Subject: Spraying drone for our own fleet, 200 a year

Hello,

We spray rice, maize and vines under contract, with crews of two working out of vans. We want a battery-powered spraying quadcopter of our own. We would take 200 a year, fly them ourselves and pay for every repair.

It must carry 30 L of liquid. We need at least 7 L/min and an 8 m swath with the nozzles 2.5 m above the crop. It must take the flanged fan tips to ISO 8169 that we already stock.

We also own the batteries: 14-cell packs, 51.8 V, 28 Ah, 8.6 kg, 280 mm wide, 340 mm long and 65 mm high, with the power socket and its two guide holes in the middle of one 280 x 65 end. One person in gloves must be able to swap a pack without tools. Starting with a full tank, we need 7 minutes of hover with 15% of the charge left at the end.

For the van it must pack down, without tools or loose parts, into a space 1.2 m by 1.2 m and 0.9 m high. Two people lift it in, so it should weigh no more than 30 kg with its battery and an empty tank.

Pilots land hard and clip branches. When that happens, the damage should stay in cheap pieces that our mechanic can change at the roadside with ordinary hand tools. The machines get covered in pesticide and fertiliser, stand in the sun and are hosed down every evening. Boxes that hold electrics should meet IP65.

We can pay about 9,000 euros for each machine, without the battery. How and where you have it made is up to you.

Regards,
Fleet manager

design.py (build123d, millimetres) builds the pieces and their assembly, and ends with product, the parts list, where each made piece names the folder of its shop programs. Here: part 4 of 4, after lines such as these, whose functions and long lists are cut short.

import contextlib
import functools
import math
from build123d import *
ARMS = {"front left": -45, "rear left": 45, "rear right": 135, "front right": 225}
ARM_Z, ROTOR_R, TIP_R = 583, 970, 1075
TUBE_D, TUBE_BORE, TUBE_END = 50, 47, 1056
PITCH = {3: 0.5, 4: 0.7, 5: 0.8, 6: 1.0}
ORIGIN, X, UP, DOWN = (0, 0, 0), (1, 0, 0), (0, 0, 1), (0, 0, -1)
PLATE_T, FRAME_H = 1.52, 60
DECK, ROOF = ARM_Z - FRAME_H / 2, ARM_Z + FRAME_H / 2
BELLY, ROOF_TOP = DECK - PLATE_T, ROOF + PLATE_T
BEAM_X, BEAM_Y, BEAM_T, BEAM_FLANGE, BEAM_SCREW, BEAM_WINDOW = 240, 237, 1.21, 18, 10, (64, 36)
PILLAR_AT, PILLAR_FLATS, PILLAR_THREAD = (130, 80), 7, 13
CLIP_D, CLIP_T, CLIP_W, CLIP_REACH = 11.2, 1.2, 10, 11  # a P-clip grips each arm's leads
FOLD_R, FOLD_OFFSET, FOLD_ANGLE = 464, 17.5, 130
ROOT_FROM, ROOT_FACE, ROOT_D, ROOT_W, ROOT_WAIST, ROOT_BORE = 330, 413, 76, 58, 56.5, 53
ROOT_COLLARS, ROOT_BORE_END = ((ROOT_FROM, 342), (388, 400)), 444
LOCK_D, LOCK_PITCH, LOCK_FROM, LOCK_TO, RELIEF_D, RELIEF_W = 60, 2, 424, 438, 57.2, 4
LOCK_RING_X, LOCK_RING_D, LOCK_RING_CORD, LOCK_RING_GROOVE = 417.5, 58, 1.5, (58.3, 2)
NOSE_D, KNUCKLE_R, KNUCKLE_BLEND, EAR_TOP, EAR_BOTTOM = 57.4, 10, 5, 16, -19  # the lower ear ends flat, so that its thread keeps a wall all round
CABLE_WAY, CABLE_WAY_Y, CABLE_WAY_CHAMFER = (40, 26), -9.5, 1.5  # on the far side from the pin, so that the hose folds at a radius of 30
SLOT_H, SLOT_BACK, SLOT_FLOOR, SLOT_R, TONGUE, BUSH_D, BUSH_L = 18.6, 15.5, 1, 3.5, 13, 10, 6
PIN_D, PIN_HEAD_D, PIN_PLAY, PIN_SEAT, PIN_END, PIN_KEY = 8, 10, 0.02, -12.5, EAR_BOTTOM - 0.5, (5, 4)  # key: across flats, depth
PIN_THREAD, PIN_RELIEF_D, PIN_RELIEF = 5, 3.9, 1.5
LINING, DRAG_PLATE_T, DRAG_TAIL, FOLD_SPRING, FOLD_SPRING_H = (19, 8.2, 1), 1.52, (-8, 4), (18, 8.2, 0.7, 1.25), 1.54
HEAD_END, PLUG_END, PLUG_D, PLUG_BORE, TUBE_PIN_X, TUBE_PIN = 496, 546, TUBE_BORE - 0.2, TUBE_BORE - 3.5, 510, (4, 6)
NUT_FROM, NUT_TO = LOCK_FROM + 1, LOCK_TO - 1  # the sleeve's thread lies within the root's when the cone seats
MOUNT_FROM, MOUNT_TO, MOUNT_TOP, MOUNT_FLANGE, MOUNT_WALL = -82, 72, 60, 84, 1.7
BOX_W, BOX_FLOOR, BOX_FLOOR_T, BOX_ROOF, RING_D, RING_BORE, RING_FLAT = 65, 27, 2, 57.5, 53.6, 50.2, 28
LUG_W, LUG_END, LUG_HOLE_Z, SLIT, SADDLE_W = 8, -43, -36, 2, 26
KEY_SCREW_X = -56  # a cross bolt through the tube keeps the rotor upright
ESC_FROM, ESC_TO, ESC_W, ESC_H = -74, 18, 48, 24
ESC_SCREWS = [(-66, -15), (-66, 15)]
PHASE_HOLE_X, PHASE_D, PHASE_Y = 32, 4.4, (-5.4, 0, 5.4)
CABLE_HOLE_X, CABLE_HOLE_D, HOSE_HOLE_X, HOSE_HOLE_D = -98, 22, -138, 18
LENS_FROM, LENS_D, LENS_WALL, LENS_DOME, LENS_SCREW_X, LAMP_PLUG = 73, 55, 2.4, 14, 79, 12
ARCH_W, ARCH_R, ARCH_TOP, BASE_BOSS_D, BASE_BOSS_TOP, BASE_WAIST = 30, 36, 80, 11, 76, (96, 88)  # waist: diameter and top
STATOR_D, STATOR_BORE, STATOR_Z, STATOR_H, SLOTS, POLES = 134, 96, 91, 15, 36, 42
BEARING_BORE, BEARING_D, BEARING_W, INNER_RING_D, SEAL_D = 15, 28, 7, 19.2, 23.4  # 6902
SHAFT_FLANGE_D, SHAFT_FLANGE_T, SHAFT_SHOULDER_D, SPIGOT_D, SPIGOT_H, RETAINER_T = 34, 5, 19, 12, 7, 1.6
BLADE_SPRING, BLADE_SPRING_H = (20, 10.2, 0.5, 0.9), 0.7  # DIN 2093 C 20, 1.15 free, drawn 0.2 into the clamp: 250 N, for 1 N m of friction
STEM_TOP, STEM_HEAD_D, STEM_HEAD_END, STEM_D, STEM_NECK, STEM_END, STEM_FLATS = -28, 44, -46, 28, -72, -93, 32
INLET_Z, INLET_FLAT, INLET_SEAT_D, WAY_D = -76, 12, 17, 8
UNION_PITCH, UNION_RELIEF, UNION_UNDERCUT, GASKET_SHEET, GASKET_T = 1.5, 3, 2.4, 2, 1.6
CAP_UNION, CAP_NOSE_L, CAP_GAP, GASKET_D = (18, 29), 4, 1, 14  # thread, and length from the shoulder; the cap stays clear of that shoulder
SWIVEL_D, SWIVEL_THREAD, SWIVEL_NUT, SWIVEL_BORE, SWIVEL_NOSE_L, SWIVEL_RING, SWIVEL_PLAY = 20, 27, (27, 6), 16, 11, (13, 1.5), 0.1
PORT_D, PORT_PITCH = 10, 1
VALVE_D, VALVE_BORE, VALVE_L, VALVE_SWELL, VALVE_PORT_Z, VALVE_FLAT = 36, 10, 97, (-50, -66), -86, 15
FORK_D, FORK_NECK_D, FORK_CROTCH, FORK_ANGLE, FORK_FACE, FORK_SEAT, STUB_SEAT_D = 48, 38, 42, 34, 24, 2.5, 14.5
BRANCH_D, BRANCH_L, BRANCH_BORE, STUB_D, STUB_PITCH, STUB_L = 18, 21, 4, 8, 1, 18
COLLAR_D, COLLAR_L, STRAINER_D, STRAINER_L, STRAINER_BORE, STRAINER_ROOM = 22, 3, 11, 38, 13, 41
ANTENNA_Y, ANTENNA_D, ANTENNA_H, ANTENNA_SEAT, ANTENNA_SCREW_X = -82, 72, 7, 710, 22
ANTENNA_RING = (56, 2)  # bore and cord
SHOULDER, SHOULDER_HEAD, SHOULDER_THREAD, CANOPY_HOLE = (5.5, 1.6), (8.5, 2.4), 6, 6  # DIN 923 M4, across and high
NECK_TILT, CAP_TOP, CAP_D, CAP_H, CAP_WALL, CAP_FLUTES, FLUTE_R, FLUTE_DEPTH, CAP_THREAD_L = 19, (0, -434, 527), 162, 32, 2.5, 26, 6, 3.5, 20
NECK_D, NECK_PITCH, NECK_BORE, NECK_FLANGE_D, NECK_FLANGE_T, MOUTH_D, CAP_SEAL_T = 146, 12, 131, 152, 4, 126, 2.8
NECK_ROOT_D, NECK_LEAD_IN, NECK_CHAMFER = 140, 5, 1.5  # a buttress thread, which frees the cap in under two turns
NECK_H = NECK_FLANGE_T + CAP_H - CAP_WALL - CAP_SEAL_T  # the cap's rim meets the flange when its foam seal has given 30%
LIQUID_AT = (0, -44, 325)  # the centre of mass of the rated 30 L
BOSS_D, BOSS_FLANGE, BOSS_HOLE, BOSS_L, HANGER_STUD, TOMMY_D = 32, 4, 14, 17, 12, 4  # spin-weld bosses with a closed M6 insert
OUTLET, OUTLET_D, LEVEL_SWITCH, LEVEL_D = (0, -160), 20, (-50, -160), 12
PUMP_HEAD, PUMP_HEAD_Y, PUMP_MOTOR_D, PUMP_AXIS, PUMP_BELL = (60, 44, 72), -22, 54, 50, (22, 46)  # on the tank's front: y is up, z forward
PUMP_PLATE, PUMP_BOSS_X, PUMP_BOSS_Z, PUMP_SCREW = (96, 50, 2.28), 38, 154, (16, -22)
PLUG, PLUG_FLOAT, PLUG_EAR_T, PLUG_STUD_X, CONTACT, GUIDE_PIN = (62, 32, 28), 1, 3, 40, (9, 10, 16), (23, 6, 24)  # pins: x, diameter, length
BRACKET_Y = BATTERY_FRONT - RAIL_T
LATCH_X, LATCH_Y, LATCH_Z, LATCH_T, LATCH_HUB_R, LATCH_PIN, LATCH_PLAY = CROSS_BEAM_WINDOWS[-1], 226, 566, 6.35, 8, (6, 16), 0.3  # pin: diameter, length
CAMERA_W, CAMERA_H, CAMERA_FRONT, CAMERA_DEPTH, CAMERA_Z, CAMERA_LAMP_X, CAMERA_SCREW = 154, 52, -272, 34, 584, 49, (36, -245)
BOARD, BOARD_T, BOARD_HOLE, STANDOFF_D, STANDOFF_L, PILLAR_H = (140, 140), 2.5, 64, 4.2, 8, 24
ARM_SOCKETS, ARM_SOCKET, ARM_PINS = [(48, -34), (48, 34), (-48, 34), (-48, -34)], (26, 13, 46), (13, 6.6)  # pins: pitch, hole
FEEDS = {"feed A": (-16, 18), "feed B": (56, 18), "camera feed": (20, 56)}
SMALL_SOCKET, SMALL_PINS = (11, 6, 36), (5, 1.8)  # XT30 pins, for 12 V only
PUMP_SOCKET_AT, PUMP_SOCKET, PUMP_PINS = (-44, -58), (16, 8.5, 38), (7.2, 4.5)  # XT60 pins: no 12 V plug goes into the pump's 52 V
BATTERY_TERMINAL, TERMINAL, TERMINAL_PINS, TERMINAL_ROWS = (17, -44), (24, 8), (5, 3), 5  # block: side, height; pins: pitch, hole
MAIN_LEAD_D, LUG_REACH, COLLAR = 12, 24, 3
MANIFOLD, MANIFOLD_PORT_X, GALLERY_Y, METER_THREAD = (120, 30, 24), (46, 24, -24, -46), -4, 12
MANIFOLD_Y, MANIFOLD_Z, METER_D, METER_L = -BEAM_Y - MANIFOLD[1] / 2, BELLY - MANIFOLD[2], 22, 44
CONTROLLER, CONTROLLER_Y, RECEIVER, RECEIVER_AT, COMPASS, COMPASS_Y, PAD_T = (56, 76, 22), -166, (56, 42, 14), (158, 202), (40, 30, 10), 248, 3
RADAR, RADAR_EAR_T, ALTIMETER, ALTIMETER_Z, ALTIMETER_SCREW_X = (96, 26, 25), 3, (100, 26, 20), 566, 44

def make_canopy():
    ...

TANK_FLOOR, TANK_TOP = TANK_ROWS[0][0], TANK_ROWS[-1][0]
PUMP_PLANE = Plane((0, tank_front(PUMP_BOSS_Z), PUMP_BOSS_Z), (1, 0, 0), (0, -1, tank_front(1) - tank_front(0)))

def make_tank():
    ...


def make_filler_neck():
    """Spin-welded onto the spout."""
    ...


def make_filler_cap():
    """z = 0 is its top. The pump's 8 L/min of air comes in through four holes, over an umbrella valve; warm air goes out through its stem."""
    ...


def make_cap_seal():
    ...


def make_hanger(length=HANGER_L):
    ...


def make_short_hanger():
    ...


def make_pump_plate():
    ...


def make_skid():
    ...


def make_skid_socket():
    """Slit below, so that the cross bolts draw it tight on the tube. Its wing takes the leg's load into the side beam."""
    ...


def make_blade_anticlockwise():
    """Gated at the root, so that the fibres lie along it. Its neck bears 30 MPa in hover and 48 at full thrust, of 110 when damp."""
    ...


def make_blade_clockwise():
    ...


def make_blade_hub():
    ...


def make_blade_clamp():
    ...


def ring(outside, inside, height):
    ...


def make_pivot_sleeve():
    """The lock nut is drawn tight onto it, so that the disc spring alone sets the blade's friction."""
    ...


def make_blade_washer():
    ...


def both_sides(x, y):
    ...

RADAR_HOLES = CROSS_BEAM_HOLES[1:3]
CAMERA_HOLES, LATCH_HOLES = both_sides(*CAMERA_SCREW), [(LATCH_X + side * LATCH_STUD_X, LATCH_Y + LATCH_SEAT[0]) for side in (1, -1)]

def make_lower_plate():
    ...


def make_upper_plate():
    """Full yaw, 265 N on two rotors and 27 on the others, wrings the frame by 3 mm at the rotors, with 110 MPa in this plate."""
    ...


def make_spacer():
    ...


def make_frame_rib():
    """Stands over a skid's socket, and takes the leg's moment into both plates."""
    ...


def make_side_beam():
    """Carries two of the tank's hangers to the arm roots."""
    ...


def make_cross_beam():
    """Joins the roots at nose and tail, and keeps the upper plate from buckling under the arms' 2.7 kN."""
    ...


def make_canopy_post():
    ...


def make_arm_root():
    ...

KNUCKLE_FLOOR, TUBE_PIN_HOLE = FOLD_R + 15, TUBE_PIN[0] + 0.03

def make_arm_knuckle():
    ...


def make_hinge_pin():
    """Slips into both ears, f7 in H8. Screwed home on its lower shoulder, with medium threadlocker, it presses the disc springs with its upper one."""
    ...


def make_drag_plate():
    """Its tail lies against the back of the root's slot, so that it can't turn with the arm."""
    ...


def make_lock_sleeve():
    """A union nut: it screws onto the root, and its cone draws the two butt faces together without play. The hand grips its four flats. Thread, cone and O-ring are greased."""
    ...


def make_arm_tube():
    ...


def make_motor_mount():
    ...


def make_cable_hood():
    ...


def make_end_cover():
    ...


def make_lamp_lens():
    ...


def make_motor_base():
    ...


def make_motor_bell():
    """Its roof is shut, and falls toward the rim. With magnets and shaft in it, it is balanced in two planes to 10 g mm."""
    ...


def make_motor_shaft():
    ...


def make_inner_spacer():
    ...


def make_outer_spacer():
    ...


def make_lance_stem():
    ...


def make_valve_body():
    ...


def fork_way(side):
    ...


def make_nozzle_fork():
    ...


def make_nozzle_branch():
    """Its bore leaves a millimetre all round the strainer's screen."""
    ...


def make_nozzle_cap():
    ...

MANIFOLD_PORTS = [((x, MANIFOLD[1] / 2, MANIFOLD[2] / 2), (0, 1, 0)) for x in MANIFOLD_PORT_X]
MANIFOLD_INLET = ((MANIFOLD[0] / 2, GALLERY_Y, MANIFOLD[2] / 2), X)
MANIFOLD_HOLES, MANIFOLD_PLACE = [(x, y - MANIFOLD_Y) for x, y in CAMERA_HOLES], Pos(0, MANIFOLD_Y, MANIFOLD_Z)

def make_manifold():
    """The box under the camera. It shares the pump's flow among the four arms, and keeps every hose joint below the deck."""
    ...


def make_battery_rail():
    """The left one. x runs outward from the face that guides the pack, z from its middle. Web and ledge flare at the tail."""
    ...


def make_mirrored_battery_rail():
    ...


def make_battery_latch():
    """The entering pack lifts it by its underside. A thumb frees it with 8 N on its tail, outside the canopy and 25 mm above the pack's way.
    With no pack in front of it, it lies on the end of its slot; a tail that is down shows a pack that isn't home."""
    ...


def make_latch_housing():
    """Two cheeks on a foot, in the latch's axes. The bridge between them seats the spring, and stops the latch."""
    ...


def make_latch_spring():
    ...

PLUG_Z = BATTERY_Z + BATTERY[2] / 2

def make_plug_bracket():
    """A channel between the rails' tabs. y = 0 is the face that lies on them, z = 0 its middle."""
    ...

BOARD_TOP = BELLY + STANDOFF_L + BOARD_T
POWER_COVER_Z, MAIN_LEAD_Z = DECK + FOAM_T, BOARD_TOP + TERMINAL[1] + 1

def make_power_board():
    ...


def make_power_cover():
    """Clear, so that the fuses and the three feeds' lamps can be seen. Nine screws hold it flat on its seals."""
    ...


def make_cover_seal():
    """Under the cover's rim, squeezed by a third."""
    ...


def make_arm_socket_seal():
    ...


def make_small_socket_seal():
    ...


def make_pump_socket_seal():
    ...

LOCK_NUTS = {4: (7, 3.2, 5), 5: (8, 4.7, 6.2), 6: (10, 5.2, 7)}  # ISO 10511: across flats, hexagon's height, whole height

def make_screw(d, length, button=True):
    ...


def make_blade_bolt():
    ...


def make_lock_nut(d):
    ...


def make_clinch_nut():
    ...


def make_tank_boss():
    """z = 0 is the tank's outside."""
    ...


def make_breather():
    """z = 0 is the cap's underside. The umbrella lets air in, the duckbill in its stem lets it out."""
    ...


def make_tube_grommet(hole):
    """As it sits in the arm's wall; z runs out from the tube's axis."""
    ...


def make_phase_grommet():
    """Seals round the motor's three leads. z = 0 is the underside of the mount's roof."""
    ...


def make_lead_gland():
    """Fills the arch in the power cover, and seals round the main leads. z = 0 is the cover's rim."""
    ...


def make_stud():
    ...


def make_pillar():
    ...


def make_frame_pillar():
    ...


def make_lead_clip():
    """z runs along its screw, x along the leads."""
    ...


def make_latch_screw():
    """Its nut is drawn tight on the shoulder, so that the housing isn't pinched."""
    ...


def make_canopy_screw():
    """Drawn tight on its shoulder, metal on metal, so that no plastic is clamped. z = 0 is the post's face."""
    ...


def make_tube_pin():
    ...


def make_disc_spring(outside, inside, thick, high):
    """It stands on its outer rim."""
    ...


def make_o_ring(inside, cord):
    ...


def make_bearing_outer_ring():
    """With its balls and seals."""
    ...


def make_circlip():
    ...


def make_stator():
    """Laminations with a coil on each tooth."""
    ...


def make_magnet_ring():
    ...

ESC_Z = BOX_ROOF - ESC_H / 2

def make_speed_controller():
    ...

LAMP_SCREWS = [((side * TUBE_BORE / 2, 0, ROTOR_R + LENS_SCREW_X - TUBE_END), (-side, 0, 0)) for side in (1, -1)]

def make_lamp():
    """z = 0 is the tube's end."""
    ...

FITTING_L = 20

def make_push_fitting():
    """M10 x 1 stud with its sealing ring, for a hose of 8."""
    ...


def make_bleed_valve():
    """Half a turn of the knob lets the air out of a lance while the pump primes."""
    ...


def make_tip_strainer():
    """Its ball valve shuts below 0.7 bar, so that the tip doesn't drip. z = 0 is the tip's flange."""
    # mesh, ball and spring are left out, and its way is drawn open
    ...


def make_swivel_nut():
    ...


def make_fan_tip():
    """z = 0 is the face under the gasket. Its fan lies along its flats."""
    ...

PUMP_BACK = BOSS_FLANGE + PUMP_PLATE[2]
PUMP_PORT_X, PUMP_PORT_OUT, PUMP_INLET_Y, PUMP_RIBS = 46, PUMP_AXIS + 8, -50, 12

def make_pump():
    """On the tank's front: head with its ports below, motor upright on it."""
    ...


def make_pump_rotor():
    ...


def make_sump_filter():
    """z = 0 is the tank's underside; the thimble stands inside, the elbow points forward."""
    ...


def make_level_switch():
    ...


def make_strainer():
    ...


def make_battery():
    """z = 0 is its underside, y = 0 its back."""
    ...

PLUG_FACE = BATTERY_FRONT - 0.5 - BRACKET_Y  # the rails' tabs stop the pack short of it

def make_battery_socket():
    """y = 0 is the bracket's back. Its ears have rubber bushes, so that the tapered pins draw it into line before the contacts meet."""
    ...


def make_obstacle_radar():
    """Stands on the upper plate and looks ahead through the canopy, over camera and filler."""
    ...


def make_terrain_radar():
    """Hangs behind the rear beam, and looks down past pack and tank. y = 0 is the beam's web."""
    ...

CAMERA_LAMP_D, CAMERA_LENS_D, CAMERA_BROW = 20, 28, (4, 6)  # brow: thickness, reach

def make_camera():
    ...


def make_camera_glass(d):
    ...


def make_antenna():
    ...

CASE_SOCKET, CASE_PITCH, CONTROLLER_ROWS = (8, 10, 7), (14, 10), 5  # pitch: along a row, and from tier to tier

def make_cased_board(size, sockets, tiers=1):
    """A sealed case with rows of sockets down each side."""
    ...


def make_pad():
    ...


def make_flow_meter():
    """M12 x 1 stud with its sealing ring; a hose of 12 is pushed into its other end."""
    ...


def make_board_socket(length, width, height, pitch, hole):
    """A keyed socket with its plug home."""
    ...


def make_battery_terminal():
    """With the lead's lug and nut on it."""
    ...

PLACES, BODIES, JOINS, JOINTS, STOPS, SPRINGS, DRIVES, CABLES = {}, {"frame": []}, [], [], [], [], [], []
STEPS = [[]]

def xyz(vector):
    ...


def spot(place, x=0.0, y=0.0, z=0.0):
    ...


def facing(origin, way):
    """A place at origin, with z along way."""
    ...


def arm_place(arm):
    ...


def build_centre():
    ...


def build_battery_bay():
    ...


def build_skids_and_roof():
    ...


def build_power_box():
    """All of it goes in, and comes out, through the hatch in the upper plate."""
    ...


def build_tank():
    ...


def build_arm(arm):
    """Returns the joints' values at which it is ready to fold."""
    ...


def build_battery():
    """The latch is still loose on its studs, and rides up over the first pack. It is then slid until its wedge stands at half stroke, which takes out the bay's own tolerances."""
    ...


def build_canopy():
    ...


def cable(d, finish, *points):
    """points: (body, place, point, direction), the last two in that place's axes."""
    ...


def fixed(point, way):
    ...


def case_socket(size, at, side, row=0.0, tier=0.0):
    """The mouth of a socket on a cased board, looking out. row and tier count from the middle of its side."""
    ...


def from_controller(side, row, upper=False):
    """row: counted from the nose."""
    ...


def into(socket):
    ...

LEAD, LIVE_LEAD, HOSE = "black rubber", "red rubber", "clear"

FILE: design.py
def lay_arm_cables(k, arm):
    place = arm_place(arm)
    tip = place * Pos(ROTOR_R, 0, 0)
    x, y = ARM_SOCKETS[k]
    side, end, rear = math.copysign(1, x), math.copysign(1, y), y > 0

    def quarter(point, way):
        """A point of the rear left quarter, carried into this arm's."""
        return fixed((side * point[0], end * point[1], point[2]), (side * way[0], end * way[1], way[2]))

    def bow(up, aside=0):
        """From the clip down through the window, and round in the side bay: it holds over 100 mm of slack, and the fold takes up 70."""
        clip = (PILLAR_AT[0], PILLAR_AT[1] - CLIP_REACH, ROOF_TOP + CLIP_T + CLIP_D / 2)
        run = [(clip, X), ((162, 79, 623), (1, 0.3, -0.25)), ((182, 76, 603), (0.35, -0.5, -1)), ((185, 47, 586), (0.2, -1, 0)), ((209, 28, 586), X), ((233, 52, 586), (0, 1, 0))]
        sections = [Plane(point, (-way[1], way[0], 0), way) for point, way in run]
        return [quarter(tuple(section.from_local_coords((aside, up, 0))), tuple(section.z_dir)) for section in sections]

    def through_hinge(up):
        """Between the frame's rib and its side beam, and through the hinge on the far side from the pin."""
        across = CABLE_WAY_Y - 3.5
        return [quarter((220, 176, ARM_Z + up), (-0.1, 1, 0)), ("frame", place, (ROOT_FROM + 20, -side * end * 3, up), X), ("frame", place, (ROOT_BORE_END, across, up), X),
                *[(arm, place, (r, across, up), X) for r in (KNUCKLE_FLOOR, PLUG_END)]]

    def into_hood(across, up, rise):
        return [(arm, tip, (CABLE_HOLE_X - 45, across, up), X), (arm, tip, (CABLE_HOLE_X - rise, across, 24), (1, 0, 1.2)), (arm, tip, (ESC_FROM, across, ESC_Z - 3 + 2 * rise), (1, 0, 0.2))]

    for pole, finish in ((-1, LIVE_LEAD), (1, LEAD)):
        plug, up = Vector(x + pole * ARM_PINS[0] / 2, y, BOARD_TOP + ARM_SOCKET[2]), -2.8 * pole * side
        cable(5.5, finish, fixed(plug, UP), fixed(plug + Vector(side * (22 + up), end * 10, 25 + up), (side, end * 0.45, 0)), *bow(up), *through_hinge(3 + up), *into_hood(4.2 * pole, 3.2, -1))
    way = [fixed((side * 62, -120, 630), (side * 0.3, 1, 0.2)), fixed((side * 92, 20, 636), (side * 0.1, 1, -0.1))] if rear else [fixed((side * 78, -110, 623), (side * 0.3, 1, 0))]
    cable(3, LEAD, from_controller(side, 2 + rear), *way, *bow(0, -3.7 if rear else 3.7), quarter((235 if rear else 224, 100, ARM_Z + 13), (0, 1, 0)), *through_hinge(11), *into_hood(0, 7.4, 5))
    port, outward = MANIFOLD_PORTS[k]
    rise, low = fixed((port[0] + side * 16, -180, DECK + 6), (side * 0.8, 1, 0.5)), DECK + 15
    # the hose has a bow of its own, under the leads'
    way = [(102, -105, 0, 1), (100, 0, 0, 1), (132, 32, 1, 0), (164, 0, 0, -1), (196, -32, 1, 0), (228, 0, 0, 1)] if rear else [(126, -158, 1, 0.1), (164, -120, 0.2, 1), (197, -92, 1, 0), (229, -124, 0, -1)]
    way = [fixed((side * along, aft, low), (side * outward_by, aft_by, 0)) for along, aft, outward_by, aft_by in way]
    cable(8, HOSE, ("frame", MANIFOLD_PLACE, Vector(port) + Vector(outward) * FITTING_L, outward), rise, *way, *through_hinge(-8), (arm, tip, (HOSE_HOLE_X - 45, 0, -4.8), X),
          (arm, tip, (HOSE_HOLE_X, 0, -24), (1, 0, -1)), (arm, tip, (MOUNT_FROM, 0, LUG_END - 20), (1, 0, -0.5)), (arm, tip, (-INLET_FLAT - FITTING_L, 0, INLET_Z), X))
    for across in PHASE_Y:
        bends = [(ESC_TO, ESC_Z - 3.5, X), (PHASE_HOLE_X, BOX_ROOF - 1.5, UP), (PHASE_HOLE_X, MOUNT_TOP + 0.5, UP), (PHASE_HOLE_X + 13.5, ARCH_TOP - 6, X), (PHASE_HOLE_X + 27, STATOR_Z - 3.5, UP)]
        cable(PHASE_D, LEAD, *[(arm, tip, (along, across, up), way) for along, up, way in bends])
    cable(2, LEAD, (arm, tip, (ESC_FROM, 0, ESC_Z - 9), (-1, 0, 0)), (arm, tip, (CABLE_HOLE_X + 7, 0, 24), DOWN), (arm, tip, (KEY_SCREW_X - 20, 0, 12), X),
          (arm, place, (TUBE_END - LAMP_PLUG, 0, 8), X))


def lay_centre_cables():
    front, aft, ahead = PUMP_PLANE.location, (0, 1, 0), (0, -1, 0)
    for (x, y), finish in zip(both_sides(*BATTERY_TERMINAL), (LIVE_LEAD, LEAD)):
        start, rise = Vector(x, BRACKET_Y + PLUG_FACE - PLUG[1] + 8, PLUG_Z + PLUG[2] / 2), MAIN_LEAD_Z - PLUG_Z - PLUG[2] / 2
        cable(MAIN_LEAD_D, finish, fixed(start, UP), fixed(start + Vector(0, rise, rise), aft), fixed((x, y - LUG_REACH, MAIN_LEAD_Z), aft))

    def up_the_front(side, apart=0):
        return [fixed((side * 102 + apart, -290, 290), (side * 0.35, 0, 1)), fixed((side * 160 + apart, -277, 460), (side * 0.1, 0.05, 1))]

    def onto_the_deck(apart):
        return [*up_the_front(-1, apart), fixed((apart - 118, -252, 528), (1, 1, 0.6)), fixed((apart - 92, -200, DECK), (0.2, 1, 1))]

    def small_socket(name):
        return fixed((*FEEDS[name], BOARD_TOP + SMALL_SOCKET[2]), DOWN)

    def backward(body, place, point, way):
        return body, place, point, -Vector(way)

    meter, pump_port = MANIFOLD_PLACE * facing(*MANIFOLD_INLET), (PUMP_HEAD_Y + 6, PUMP_PORT_OUT)
    cable(12, HOSE, fixed((OUTLET[0], OUTLET[1] - 26, TANK_FLOOR - 15), ahead), ("frame", front, (0, PUMP_INLET_Y, 0), UP))
    cable(12, HOSE, ("frame", front, (PUMP_PORT_X, *pump_port), (1, 0.4, 0)), *up_the_front(1), ("frame", meter, (0, 0, METER_L), DOWN))
    cable(6, LEAD, ("frame", front, (-PUMP_PORT_X, *pump_port), (-1, 0.4, 0)), *onto_the_deck(-5), fixed((-58, -132, 594), (0.4, 1, 0.3)), fixed((-46, -82, 624), (0.1, 1, 0)),
          fixed((*PUMP_SOCKET_AT, BOARD_TOP + PUMP_SOCKET[2]), DOWN))
    cable(3, LEAD, ("frame", front, (-PUMP_PORT_X, pump_port[0] + 6, pump_port[1] - 4), (-1, 0.4, 0)), *onto_the_deck(0), fixed((-78, -184, 610), (0.3, 0, 1)), backward(*from_controller(-1, 1)))
    cable(3, LEAD, fixed((*LEVEL_SWITCH, TANK_FLOOR - 14), DOWN), fixed((-53, LEVEL_SWITCH[1] - 30, TANK_FLOOR - 26), ahead), fixed((-66, -262, 165), (-0.3, -0.4, 1)), *onto_the_deck(4),
          fixed((-62, -195, 610), (0.3, 0, 1)), backward(*from_controller(-1, 0)))
    cable(3, LEAD, from_controller(1, 0), fixed((62, -196, 610), (0.3, 0, -1)), fixed((79, -204, DECK), (0, -0.7, -1)),
          fixed((spot(meter, z=METER_L / 2 - 3)[0], MANIFOLD_Y + GALLERY_Y + METER_D / 2, MANIFOLD_Z + MANIFOLD[2] / 2), ahead))
    cable(4, LEAD, fixed((0, BRACKET_Y + PLUG_FACE - PLUG[1] + 4, PLUG_Z + PLUG[2] / 2), UP), fixed((34, -196, 578), (1, -0.1, 0.3)), fixed((76, -189, 607), (0, 0.2, 1)), backward(*from_controller(1, 1)))
    cable(4, LEAD, from_controller(-1, 4), fixed((-50, -120, 626), aft), fixed((-16, -40, 620), aft), fixed((-16, -2, 617), aft), small_socket("feed A"))
    cable(4, LEAD, from_controller(1, 4), fixed((50, -120, 626), aft), fixed((20, -50, 620), aft), fixed((42, 4, 617), (1, 1, 0)), small_socket("feed B"))
    cable(4, LEAD, from_controller(-1, 3, True), fixed((-56, -126, 636), aft), fixed((0, -40, 632), (0.3, 1, 0)), fixed((14, 36, 618), (0.3, 1, 0)), small_socket("camera feed"))
    cable(3, LEAD, from_controller(1, 4, True), fixed((48, -120, 640), aft), fixed((96, 100, 645), aft), fixed((104, 168, 630), aft), into(case_socket(RECEIVER, RECEIVER_AT, -1, -0.5)))
    cable(3, LEAD, from_controller(1, 3, True), fixed((58, -126, 644), aft), fixed((30, 20, 650), aft), fixed((46, 226, 626), aft), into(case_socket(COMPASS, (0, COMPASS_Y), 1)))
    cable(3, LEAD, from_controller(-1, 4, True), fixed((-48, -120, 642), aft), fixed((-24, 20, 645), aft), fixed((-12, 150, 596), (0, 1, -0.4)), fixed((-16, BEAM_Y, ALTIMETER_Z + 5), aft))
    cable(4, LEAD, from_controller(1, 2, True), fixed((56, -154, 656), (0, 0.6, 1)), fixed((20, -70, 672), (-1, 0, 0.3)), fixed((0, ANTENNA_Y, ANTENNA_SEAT), UP))
    cable(4, LEAD, from_controller(-1, 0, True), fixed((-70, -202, ROOF), (0, 0, -1)), fixed((-44, -208, 590), (1, -0.3, -0.2)), fixed((-20, CAMERA_FRONT + CAMERA_DEPTH, CAMERA_Z + 4), ahead))
    cable(3, LEAD, from_controller(1, 0, True), fixed((44, -206, 632), ahead), fixed((44, RADAR_HOLES[0][1] + RADAR[1] / 2, 632), ahead))


def thread(male, d, start, way, length, pitch=None):
    return {"male": male, "d": d, "pitch": pitch or PITCH[d], "from": xyz(start), "to": xyz(Vector(start) + Vector(way) * length)}


def swivel_thread(z):
    """The male one, below a shoulder at z."""
    return thread(True, SWIVEL_D, (0, 0, z - UNION_RELIEF), DOWN, SWIVEL_NUT[1] + SWIVEL_THREAD - 1, UNION_PITCH)


def made(name, material, finish, *threads, **more):
    return {name: {"folder": name.lower().replace(" ", "_"), "material": material, "finish": finish, **({"threads": list(threads)} if threads else {}), **more}}


def bought(name, what, finish, material, grams, *threads, **more):
    return {name: {"bought": what, "finish": finish, "material": material, "grams": grams, **({"threads": list(threads)} if threads else {}), **more}}


def standard(name, what, finish="blackened steel", **more):
    return {name: {"bought": what, "finish": finish, **more}}


def places(piece, part):
    return [place * part for place in PLACES[piece]]


if __name__ == "__main__":
    build_centre()
    build_battery_bay()
    build_skids_and_roof()
    build_power_box()
    build_tank()
    READY = {name: value for arm in ARMS for name, value in build_arm(arm).items()}
    build_battery()
    build_canopy()
    for number, arm in enumerate(ARMS):
        lay_arm_cables(number, arm)
    lay_centre_cables()

    assembly = Compound(children=[
        *places("Canopy", make_canopy()),  # Canopy
        *places("Lower plate", make_lower_plate()),  # Lower plate
        *places("Upper plate", make_upper_plate()),  # Upper plate
        *places("Side beam", make_side_beam()),  # Side beam
        *places("Cross beam", make_cross_beam()),  # Cross beam
        *places("Frame rib", make_frame_rib()),  # Frame rib
        *places("Spacer", make_spacer()),  # Spacer
        *places("Canopy post", make_canopy_post()),  # Canopy post
        *places("Arm root", make_arm_root()),  # Arm root
        *places("Arm knuckle", make_arm_knuckle()),  # Arm knuckle
        *places("Hinge pin", make_hinge_pin()),  # Hinge pin
        *places("Drag plate", make_drag_plate()),  # Drag plate
        *places("Lock sleeve", make_lock_sleeve()),  # Lock sleeve
        *places("Arm tube", make_arm_tube()),  # Arm tube
        *places("Motor mount", make_motor_mount()),  # Motor mount
        *places("Cable hood", make_cable_hood()),  # Cable hood
        *places("End cover", make_end_cover()),  # End cover
        *places("Lamp lens", make_lamp_lens()),  # Lamp lens
        *places("Motor base", make_motor_base()),  # Motor base
        *places("Motor bell", make_motor_bell()),  # Motor bell
        *places("Motor shaft", make_motor_shaft()),  # Motor shaft
        *places("Inner spacer", make_inner_spacer()),  # Inner spacer
        *places("Outer spacer", make_outer_spacer()),  # Outer spacer
        *places("Blade hub", make_blade_hub()),  # Blade hub
        *places("Blade clamp", make_blade_clamp()),  # Blade clamp
        *places("Pivot sleeve", make_pivot_sleeve()),  # Pivot sleeve
        *places("Blade washer", make_blade_washer()),  # Blade washer
        *places("Blade anticlockwise", make_blade_anticlockwise()),  # Blade anticlockwise
        *places("Blade clockwise", make_blade_clockwise()),  # Blade clockwise
        *places("Lance stem", make_lance_stem()),  # Lance stem
        *places("Valve body", make_valve_body()),  # Valve body
        *places("Nozzle fork", make_nozzle_fork()),  # Nozzle fork
        *places("Nozzle branch", make_nozzle_branch()),  # Nozzle branch
        *places("Nozzle cap", make_nozzle_cap()),  # Nozzle cap
        *places("Manifold", make_manifold()),  # Manifold
        *places("Tank", make_tank()),  # Tank
        *places("Filler neck", make_filler_neck()),  # Filler neck
        *places("Filler cap", make_filler_cap()),  # Filler cap
        *places("Cap seal", make_cap_seal()),  # Cap seal
        *places("Hanger", make_hanger()),  # Hanger
        *places("Short hanger", make_short_hanger()),  # Short hanger
        *places("Pump plate", make_pump_plate()),  # Pump plate
        *places("Skid", make_skid()),  # Skid
        *places("Skid socket", make_skid_socket()),  # Skid socket
        *places("Battery rail", make_battery_rail()),  # Battery rail
        *places("Mirrored battery rail", make_mirrored_battery_rail()),  # Mirrored battery rail
        *places("Battery latch", make_battery_latch()),  # Battery latch
        *places("Latch housing", make_latch_housing()),  # Latch housing
        *places("Latch spring", make_latch_spring()),  # Latch spring
        *places("Plug bracket", make_plug_bracket()),  # Plug bracket
        *places("Power board", make_power_board()),  # Power board
        *places("Power cover", make_power_cover()),  # Power cover
        *places("Cover seal", make_cover_seal()),  # Cover seal
        *places("Arm socket seal", make_arm_socket_seal()),  # Arm socket seal
        *places("Small socket seal", make_small_socket_seal()),  # Small socket seal
        *places("Pump socket seal", make_pump_socket_seal()),  # Pump socket seal
        *places("Stator", make_stator()),  # Stator
        *places("Magnet ring", make_magnet_ring()),  # Magnet ring
        *places("Speed controller", make_speed_controller()),  # Speed controller
        *places("Lamp", make_lamp()),  # Lamp
        *places("Battery", make_battery()),  # Battery
        *places("Battery socket", make_battery_socket()),  # Battery socket
        *places("Antenna", make_antenna()),  # Antenna
        *places("Camera", make_camera()),  # Camera
        *places("Obstacle radar", make_obstacle_radar()),  # Obstacle radar
        *places("Terrain radar", make_terrain_radar()),  # Terrain radar
        *places("Pump", make_pump()),  # Pump
        *places("Pump rotor", make_pump_rotor()),  # Pump rotor
        *places("Flow meter", make_flow_meter()),  # Flow meter
        *places("Sump filter", make_sump_filter()),  # Sump filter
        *places("Level switch", make_level_switch()),  # Level switch
        *places("Strainer", make_strainer()),  # Strainer
        *places("Push fitting", make_push_fitting()),  # Push fitting
        *places("Bleed valve", make_bleed_valve()),  # Bleed valve
        *places("Tip strainer", make_tip_strainer()),  # Tip strainer
        *places("Breather", make_breather()),  # Breather
        *places("Fan tip", make_fan_tip()),  # Fan tip
        *places("Circlip", make_circlip()),  # Circlip
        *places("Standoff", ring(STANDOFF_D, 3, STANDOFF_L)),  # Standoff
        *places("Stud", make_stud()),  # Stud
        *places("Pillar", make_pillar()),  # Pillar

        *places("Frame pillar", make_frame_pillar()),  # Frame pillar
        *places("Lead clip", make_lead_clip()),  # Lead clip
        *places("Latch screw", make_latch_screw()),  # Latch screw
        *places("Canopy screw", make_canopy_screw()),  # Canopy screw
        *places("Swivel nut", make_swivel_nut()),  # Swivel nut
        *places("Swivel ring", make_o_ring(*SWIVEL_RING)),  # Swivel ring
        *places("Lead gland", make_lead_gland()),  # Lead gland
        *places("Phase grommet", make_phase_grommet()),  # Phase grommet
        *places("Cable grommet", make_tube_grommet(CABLE_HOLE_D)),  # Cable grommet
        *places("Hose grommet", make_tube_grommet(HOSE_HOLE_D)),  # Hose grommet
        *places("Tank boss", make_tank_boss()),  # Tank boss
        *places("Tube pin", make_tube_pin()),  # Tube pin
        *places("Friction lining", ring(*LINING)),  # Friction lining
        *places("Fold spring", make_disc_spring(*FOLD_SPRING)),  # Fold spring
        *places("Blade spring", make_disc_spring(*BLADE_SPRING)),  # Blade spring
        *places("Lock ring", make_o_ring(LOCK_RING_D, LOCK_RING_CORD)),  # Lock ring
        *places("Antenna ring", make_o_ring(*ANTENNA_RING)),  # Antenna ring
        *places("Clinch nut", make_clinch_nut()),  # Clinch nut
        *places("Blade bolt", make_blade_bolt()),  # Blade bolt
        *places("Battery terminal", make_battery_terminal()),  # Battery terminal
        *places("Arm socket", make_board_socket(*ARM_SOCKET, *ARM_PINS)),  # Arm socket
        *places("Small socket", make_board_socket(*SMALL_SOCKET, *SMALL_PINS)),  # Small socket
        *places("Pump socket", make_board_socket(*PUMP_SOCKET, *PUMP_PINS)),  # Pump socket
        *places("Flight controller", make_cased_board(CONTROLLER, CONTROLLER_ROWS, tiers=2)),  # Flight controller
        *places("Receiver", make_cased_board(RECEIVER, 2)),  # Receiver
        *places("Compass", make_cased_board(COMPASS, 1)),  # Compass
        *places("Damping pad", make_pad()),  # Damping pad
        *places("Camera lens", make_camera_glass(CAMERA_LENS_D)),  # Camera lens
        *places("Camera lamp", make_camera_glass(CAMERA_LAMP_D)),  # Camera lamp
        *places("Union gasket", ring(GASKET_D, STUB_D, GASKET_SHEET)),  # Union gasket
        *places("Tip gasket", ring(GASKET_D, STRAINER_D - 2, GASKET_SHEET)),  # Tip gasket
        *places("Hinge bush", ring(BUSH_D + 0.04, PIN_D + 0.03, BUSH_L)),  # Hinge bush
        *places("Shaft washer", ring(18, 6.4, RETAINER_T)),  # Shaft washer
        *places("Bearing outer ring", make_bearing_outer_ring()),  # Bearing outer ring
        *places("Bearing inner ring", ring(INNER_RING_D, BEARING_BORE, BEARING_W)),  # Bearing inner ring
        *places("Lock nut M4", make_lock_nut(4)),  # Lock nut M4
        *places("Lock nut M5", make_lock_nut(5)),  # Lock nut M5
        *places("Lock nut M6", make_lock_nut(6)),  # Lock nut M6
        *places("Screw M3x6", make_screw(3, 6)),  # Screw M3x6
        *places("Screw M3x8", make_screw(3, 8)),  # Screw M3x8
        *places("Screw M3x10", make_screw(3, 10)),  # Screw M3x10
        *places("Sealing screw M3x8", make_screw(3, 8)),  # Sealing screw M3x8
        *places("Screw M4x6", make_screw(4, 6)),  # Screw M4x6
        *places("Screw M4x10", make_screw(4, 10)),  # Screw M4x10
        *places("Screw M5x10", make_screw(5, 10)),  # Screw M5x10
        *places("Screw M5x45", make_screw(5, 45)),  # Screw M5x45
        *places("Screw M6x12", make_screw(6, 12)),  # Screw M6x12
        *places("Cap screw M4x12", make_screw(4, 12, button=False)),  # Cap screw M4x12
        *places("Cap screw M4x16", make_screw(4, 16, button=False)),  # Cap screw M4x16
        *places("Cap screw M4x35", make_screw(4, 35, button=False)),  # Cap screw M4x35
        *places("Cap screw M4x40", make_screw(4, 40, button=False)),  # Cap screw M4x40
        *places("Cap screw M5x65", make_screw(5, 65, button=False)),  # Cap screw M5x65
        *places("Cap screw M5x75", make_screw(5, 75, button=False)),  # Cap screw M5x75
    ])

    ALLOY, STRONG, SHEET, STAINLESS = "aluminium 6061-T6", "aluminium 7075-T6", "aluminium 5052-H32", "stainless steel 303"
    BLACK, DARK, CARBON, BLUE = "#17181a anodised aluminium", "#26272a anodised aluminium", "#1c1d20 plastic", "#3a7fd5 plastic"
    PORT, HANGER_FOOT = thread(True, PORT_D, ORIGIN, DOWN, 7, PORT_PITCH), thread(True, 6, (0, 0, -2), DOWN, HANGER_STUD - 2)
    SWIVEL_SOCKET, CAP_THREAD = thread(False, SWIVEL_D, ORIGIN, DOWN, SWIVEL_THREAD, UNION_PITCH), CAP_UNION[1] - UNION_RELIEF
    # screws that clamp thin sheet stretch too little to keep their preload, and are bought with a dry locking patch, which harms no plastic
    PATCH, PATCHED = " with nylon patch DIN 267-28", ("Screw M4x6", "Screw M4x10", "Screw M5x10", "Cap screw M4x12")
    SEALED = " with a captive silicone O-ring under its head"
    FOLDED = {f"{arm} fold": FOLD_ANGLE for arm in ARMS}

    product = {
        "name": "Crop-spraying quadcopter, 30 L",
        "yearly": 200,
        "pieces": {
            **made("Canopy", "ASA", "#f6ec1c plastic"),
            **made("Lower plate", ALLOY, BLACK),
            **made("Upper plate", ALLOY, BLACK),
            **made("Side beam", SHEET, BLACK),
            **made("Cross beam", SHEET, BLACK),
            **made("Frame rib", ALLOY, BLACK),
            **made("Spacer", ALLOY, BLACK),
            **made("Canopy post", ALLOY, BLACK),
            **made("Arm root", STRONG, BLACK, thread(True, LOCK_D, (LOCK_FROM, 0, 0), X, LOCK_TO - LOCK_FROM, LOCK_PITCH), thread(False, PIN_THREAD, (FOLD_R, FOLD_OFFSET, PIN_SEAT), DOWN, PIN_SEAT - EAR_BOTTOM)),
            **made("Arm knuckle", STRONG, BLACK),
            **made("Hinge pin", STAINLESS, "stainless steel", thread(True, PIN_THREAD, (0, 0, PIN_END), UP, PIN_SEAT - PIN_RELIEF - PIN_END)),
            **made("Drag plate", "stainless steel 304", "stainless steel"),
            **made("Lock sleeve", ALLOY, BLACK, thread(False, LOCK_D, (NUT_FROM, 0, 0), X, NUT_TO - NUT_FROM, LOCK_PITCH)),
            **made("Arm tube", ALLOY, BLACK),
            **made("Motor mount", "aluminium 6063-T6", DARK),
            **made("Cable hood", "PA6-GF30", CARBON),
            **made("End cover", SHEET, DARK),
            **made("Lamp lens", "PC", "#2fa83a plastic"),
            **made("Motor base", ALLOY, BLACK),
            **made("Motor bell", ALLOY, DARK),
            **made("Motor shaft", STAINLESS, "stainless steel"),
            **made("Inner spacer", ALLOY, "aluminium"),
            **made("Outer spacer", ALLOY, "aluminium"),
            **made("Blade hub", STRONG, BLACK),
            **made("Blade clamp", STRONG, BLACK),
            **made("Pivot sleeve", STAINLESS, "stainless steel"),
            **made("Blade washer", "acetal (POM)", CARBON),
            **made("Blade anticlockwise", "PA6-GF30", "#2e2f32 plastic"),
            **made("Blade clockwise", "PA6-GF30", "#2e2f32 plastic"),
            **made("Lance stem", "PP", CARBON, swivel_thread(STEM_END)),
            **made("Valve body", "PP", CARBON, SWIVEL_SOCKET, swivel_thread(-VALVE_L)),
            **made("Nozzle fork", "PP", CARBON, SWIVEL_SOCKET,
                   *[thread(False, STUB_D, Vector(0, 0, -FORK_CROTCH) + fork_way(side) * FORK_FACE, -fork_way(side), STUB_L + 1, STUB_PITCH) for side in (1, -1)]),
            **made("Nozzle branch", ALLOY, "aluminium", thread(True, STUB_D, (0, 0, 2), UP, STUB_L - 2, STUB_PITCH),
                   thread(True, CAP_UNION[0], (0, 0, -BRANCH_L - UNION_RELIEF), DOWN, CAP_THREAD - CAP_NOSE_L, UNION_PITCH)),
            **made("Nozzle cap", "PP", BLUE, thread(False, CAP_UNION[0], ORIGIN, DOWN, CAP_THREAD, UNION_PITCH)),
            **made("Manifold", "PP", CARBON),
            **made("Tank", "HDPE", "#eeeeec plastic"),
            **made("Cap seal", "foam", "black rubber"),  # closed-cell EPDM
            **made("Hanger", ALLOY, BLACK, HANGER_FOOT),
            **made("Short hanger", ALLOY, BLACK, HANGER_FOOT),
            **made("Pump plate", SHEET, BLACK),
            **made("Skid", ALLOY, "#3a3b3d paint"),
            **made("Skid socket", ALLOY, BLACK),
            **made("Battery rail", SHEET, BLACK),
            **made("Mirrored battery rail", SHEET, BLACK),
            **made("Battery latch", ALLOY, BLACK),
            **made("Latch housing", "PA12", CARBON),
            **made("Latch spring", "stainless steel 304", "stainless steel"),
            **made("Plug bracket", SHEET, BLACK),
            **made("Power board", "FR4", "green plastic"),
            **made("Power cover", "PC V0", "clear"),
            **made("Cover seal", "foam", "black rubber"),
            **made("Arm socket seal", "foam", "black rubber"),
            **made("Small socket seal", "foam", "black rubber"),
            **made("Pump socket seal", "foam", "black rubber"),
            **bought("Stator", "frameless outrunner motor 134 x 15, 36N42P, 52 V 4.5 kW", "copper", "steel", 560),
            **bought("Magnet ring", "frameless outrunner motor 134 x 15, 36N42P, 52 V 4.5 kW", "steel", "steel", 250),
            **bought("Speed controller", "potted FOC speed controller 52 V 120 A, 18 W lost as heat, CAN, with 5 V lamp output", "aluminium", "aluminium", 190,
                     *[thread(False, 3, (x, y, BOX_ROOF), DOWN, 7) for x, y in ESC_SCREWS]),
            **bought("Lamp", "potted LED plug for a bore of 47, 5 V 0.5 W", "white plastic", "PC", 20, *[thread(False, 3, at, way, 8) for at, way in LAMP_SCREWS]),
            **bought("Battery", "smart lithium pack 14S 51.8 V 28 Ah, with switch, fuse, protection, thermistor, current shunt and CAN", "#1c1d20 plastic", "PC-ABS", 8600),
            **bought("Battery socket", "floating blind-mate anti-spark battery socket 60 V 400 A, with guide pins and four signal pins", CARBON, "PA6-GF30", 120),
            **bought("Battery terminal", "M10 stud terminal 400 A on 25 solder pins, with cable lug", "brass", "brass", 60),
            **bought("Arm socket", "sealed two-pole socket and plug 60 V 120 A", "yellow plastic", "PA6", 24),
            **bought("Small socket", "sealed two-pole socket and plug 60 V 20 A, XT30 pins", "yellow plastic", "PA6", 4),
            **bought("Pump socket", "sealed two-pole socket and plug 60 V 30 A, XT60 pins", "black plastic", "PA6", 8),
            **bought("Flight controller", "sealed flight controller 12 V 5 W, with two supply inputs and one for the camera, a CAN port for the pack, inertial unit, barometer and spray control", "#44474c paint", "aluminium", 90),
            **bought("Compass", "sealed three-axis compass 5 V, CAN", CARBON, "ABS", 12),
            **bought("Receiver", "radio and video receiver 12 V 4 W", CARBON, "ABS", 45),
            **bought("Damping pad", "self-adhesive damping foam pad 50 x 38 x 3", "grey plastic", "foam", 1),
            **bought("Antenna", "satellite antenna, three systems, 5 V", "#35353c plastic", "ASA", 35,
                     *[thread(False, 3, (x, 0, 0), UP, ANTENNA_H - 1.2) for x in (-ANTENNA_SCREW_X, ANTENNA_SCREW_X)]),
            **bought("Camera", "FPV camera with two lamps 12 V 8 W", CARBON, "PC-ABS", 110,
                     *[thread(False, 4, (x, y, DECK), UP, 12) for x, y in CAMERA_HOLES]),
            **bought("Camera lens", "FPV camera with two lamps 12 V 8 W", "#2b3140 plastic", "glass", 4),
            **bought("Camera lamp", "FPV camera with two lamps 12 V 8 W", "chrome", "glass", 2),
            **bought("Obstacle radar", "obstacle radar 24 GHz, 12 V 3 W", CARBON, "PC-ABS", 60),
            **bought("Terrain radar", "radar altimeter 24 GHz, 12 V 2 W", CARBON, "PC-ABS", 50,
                     *[thread(False, 4, (x, 0, 0), (0, 1, 0), 11) for x in (-ALTIMETER_SCREW_X, ALTIMETER_SCREW_X)]),
            **bought("Pump", "diaphragm pump 8 L/min with brushless motor 52 V 150 W and PWM driver", CARBON, "PA6-GF30", 330,
                     *[thread(False, 4, (x, y, PUMP_BACK), UP, 9) for x, y in both_sides(*PUMP_SCREW)]),
            **bought("Pump rotor", "diaphragm pump 8 L/min with brushless motor 52 V 150 W and PWM driver", DARK, "aluminium", 90),
            **bought("Flow meter", "turbine flow meter 5 V, 0.5 to 10 L/min, M12 x 1 to hose 12", CARBON, "acetal", 22, thread(True, METER_THREAD, ORIGIN, DOWN, 7, PORT_PITCH)),
            **bought("Sump filter", "weld-in tank outlet with screw-out 50 mesh filter, hose 12", "white plastic", "HDPE", 14),
            **bought("Level switch", "screw-in optical level switch 5 V with its weld-in boss", "white plastic", "HDPE", 8),
            **bought("Filler neck", "moulded spin-weld neck ring for a tank lid 162, buttress thread 146 x 12", "#eeeeec plastic", "HDPE", 85,
                     thread(True, NECK_D, (0, 0, NECK_FLANGE_T + NECK_LEAD_IN), UP, NECK_H - NECK_FLANGE_T - NECK_LEAD_IN - NECK_CHAMFER, NECK_PITCH)),
            **bought("Filler cap", "moulded tank lid 162 with a seat for its breather, buttress thread 146 x 12", BLUE, "PP", 125,
                     thread(False, NECK_D, (0, 0, NECK_LEAD_IN - CAP_H), UP, CAP_THREAD_L, NECK_PITCH)),
            **bought("Strainer", "filler strainer 130, 30 mesh", "white plastic", "PP", 25),
            **bought("Push fitting", "push fitting M10 x 1, hose 8", CARBON, "acetal", 5, PORT),
            **bought("Bleed valve", "bleed valve M10 x 1 with knob and FKM seals", CARBON, "acetal", 12, PORT),
            **bought("Breather", "two-way umbrella and duckbill valve 18, FKM, opens at 5 mbar", "black rubber", "rubber FKM", 0.6),
            **bought("Tip strainer", "tip strainer 50 mesh with ball valve 0.7 bar and FKM gasket", BLUE, "PP", 2.5),
            **bought("Tip gasket", "tip strainer 50 mesh with ball valve 0.7 bar and FKM gasket", "black rubber", "rubber FKM", 0.4),
            **bought("Fan tip", "flat fan tip 65-025 with spanner flats, 65 degrees, 1 L/min at 3 bar", "stainless steel", "stainless steel 316", 5),
            **bought("Union gasket", "FKM gasket 8 x 14 x 2", "black rubber", "rubber FKM", 0.4),
            **bought("Swivel ring", "FKM O-ring 13 x 1.5", "black rubber", "rubber FKM", 0.1),
            **bought("Swivel nut", "thin lock nut M20 x 1.5, 27 across flats", CARBON, "PP", 2, thread(False, SWIVEL_D, ORIGIN, UP, SWIVEL_NUT[1], UNION_PITCH)),
            **bought("Cable grommet", "EPDM grommet for a hole of 22 in a wall of 1.5", "black rubber", "rubber EPDM", 0.7),
            **bought("Hose grommet", "EPDM grommet for a hole of 18 in a wall of 1.5", "black rubber", "rubber EPDM", 0.6),
            **bought("Phase grommet", "EPDM sealing grommet for three leads of 4.4 in a hole of 18", "black rubber", "rubber EPDM", 2),
            **bought("Lead gland", "EPDM slide-in cable entry for two leads of 12", "black rubber", "rubber EPDM", 7),
            **bought("Hinge bush", "steel-backed PTFE bush 8 x 10 x 6, ISO 3547", "steel", "steel", 1.2),
            **bought("Circlip", "circlip DIN 472 28 x 1.2, stainless", "stainless steel", "stainless steel 420", 2, flexible=True),
            **bought("Shaft washer", "washer ISO 7093 M6, stainless", "stainless steel", "stainless steel 304", 3),
            **bought("Friction lining", "friction washer 8.2 x 19 x 1", "#4a4038 plastic", "phenolic laminate", 0.4),
            **bought("Fold spring", "disc spring DIN 2093 18 x 8.2 x 0.7, stainless", "stainless steel", "stainless spring steel 301", 1.1, flexible=True),
            **bought("Blade spring", "disc spring DIN 2093 20 x 10.2 x 0.5, stainless", "stainless steel", "stainless spring steel 301", 0.9, flexible=True),
            **bought("Pillar", "hexagon pillar M3 x 24, male and female", "aluminium", "aluminium", 1.3, thread(True, 3, ORIGIN, DOWN, 6), thread(False, 3, (0, 0, PILLAR_H), DOWN, 8)),
            **bought("Frame pillar", "hexagon pillar M4 x 60, female at both ends", "aluminium", "aluminium", 6,
                     thread(False, 4, ORIGIN, UP, PILLAR_THREAD), thread(False, 4, (0, 0, FRAME_H), DOWN, PILLAR_THREAD)),
            **bought("Lead clip", "P-clip 11 for an M4 screw", CARBON, "PA6", 1),
            **bought("Latch screw", "shoulder screw 6 x 16, M5, stainless", "stainless steel", "stainless steel 304", 7, thread(True, 5, (0, 0, -LATCH_PIN[1]), DOWN, 9.5)),
            **bought("Canopy screw", "shoulder screw DIN 923 M4 x 1.6, hexagon socket, stainless" + PATCH, "stainless steel", "stainless steel 304", 1.8,
                     thread(True, 4, ORIGIN, DOWN, SHOULDER_THREAD)),
            **bought("Tank boss", "spin-weld boss 32 with closed brass insert M6", "#eeeeec plastic", "HDPE", 8, thread(False, 6, (0, 0, BOSS_FLANGE), DOWN, BOSS_L - 3)),
            **standard("Bearing outer ring", "BEARING 6902", "steel"),
            **standard("Bearing inner ring", "BEARING 6902", "steel"),
            **standard("Lock ring", "ORING 58x1.5", "red rubber"),
            **standard("Antenna ring", "ORING 56x2", "black rubber"),
            **standard("Tube pin", "ISO2338 4x6", "stainless steel"),
            **standard("Stud", "STUD M4x12", "stainless steel"),
            **standard("Standoff", "STANDOFF M3x8", "stainless steel"),
            **standard("Clinch nut", "CLINCH M4", "stainless steel"),
            **standard("Blade bolt", "ISO4017 M6x35", "stainless steel"),
            # every nut has a nylon insert; a screw with neither nut nor patch is set with medium threadlocker, unless it bears on PC or ASA
            **{name: entry for d in LOCK_NUTS for name, entry in standard(f"Lock nut M{d}", f"ISO10511 M{d}", "stainless steel").items()},
            **{name: {"bought": ("ISO4762 " if name.startswith("Cap") else "ISO7380 ") + name.split()[-1] + PATCH * (name in PATCHED) + SEALED * name.startswith("Sealing"), "finish": "stainless steel"}
               for name in PLACES if "crew M" in name},
        },
        "bodies": BODIES,
        "joins": JOINS,
        "joints": JOINTS,
        "stops": STOPS,
        "springs": SPRINGS,
        "drives": DRIVES,
        "tools": [{"on": "Tank-1", "at": list(LIQUID_AT), "payload_kg": 30}],
        "balances": True,
        "cables": CABLES,
        "order": STEPS[0],
        "show": [
            {"move": {**{f"{arm} rotor": 1800 for arm in ARMS}, "pump": 2880}, "seconds": 3, "steady": True},
            {"move": {name: value + 1800 * name.endswith("rotor") for name, value in READY.items()}, "seconds": 1.2},
            {"move": FOLDED, "seconds": 1.5},
            {"move": dict.fromkeys(FOLDED, 0), "seconds": 1.2},
            {"move": {name: 1800 * name.endswith("rotor") for name in READY}, "seconds": 1},
        ],
        "carries": [{"on": ["Tank-1"], "newtons": 300}],
        "spec": {
            "grams": 34000,
            "volts": 51.8,
            "watts": 8000,
            "loads": [{"on": "Motor mount-1", "newtons": 265, "way": list(UP), "at": spot(PLACES["Motor mount"][0], z=MOUNT_TOP)}, {"in": "Lance stem-1", "bar": 4}],
            "flows": [{"of": "water", "bar": 4, "in": spot(PLACES["Lance stem"][0], z=INLET_Z), "out": spot(PLACES["Fan tip"][0], z=1), "bore": 3}],
        },
    }
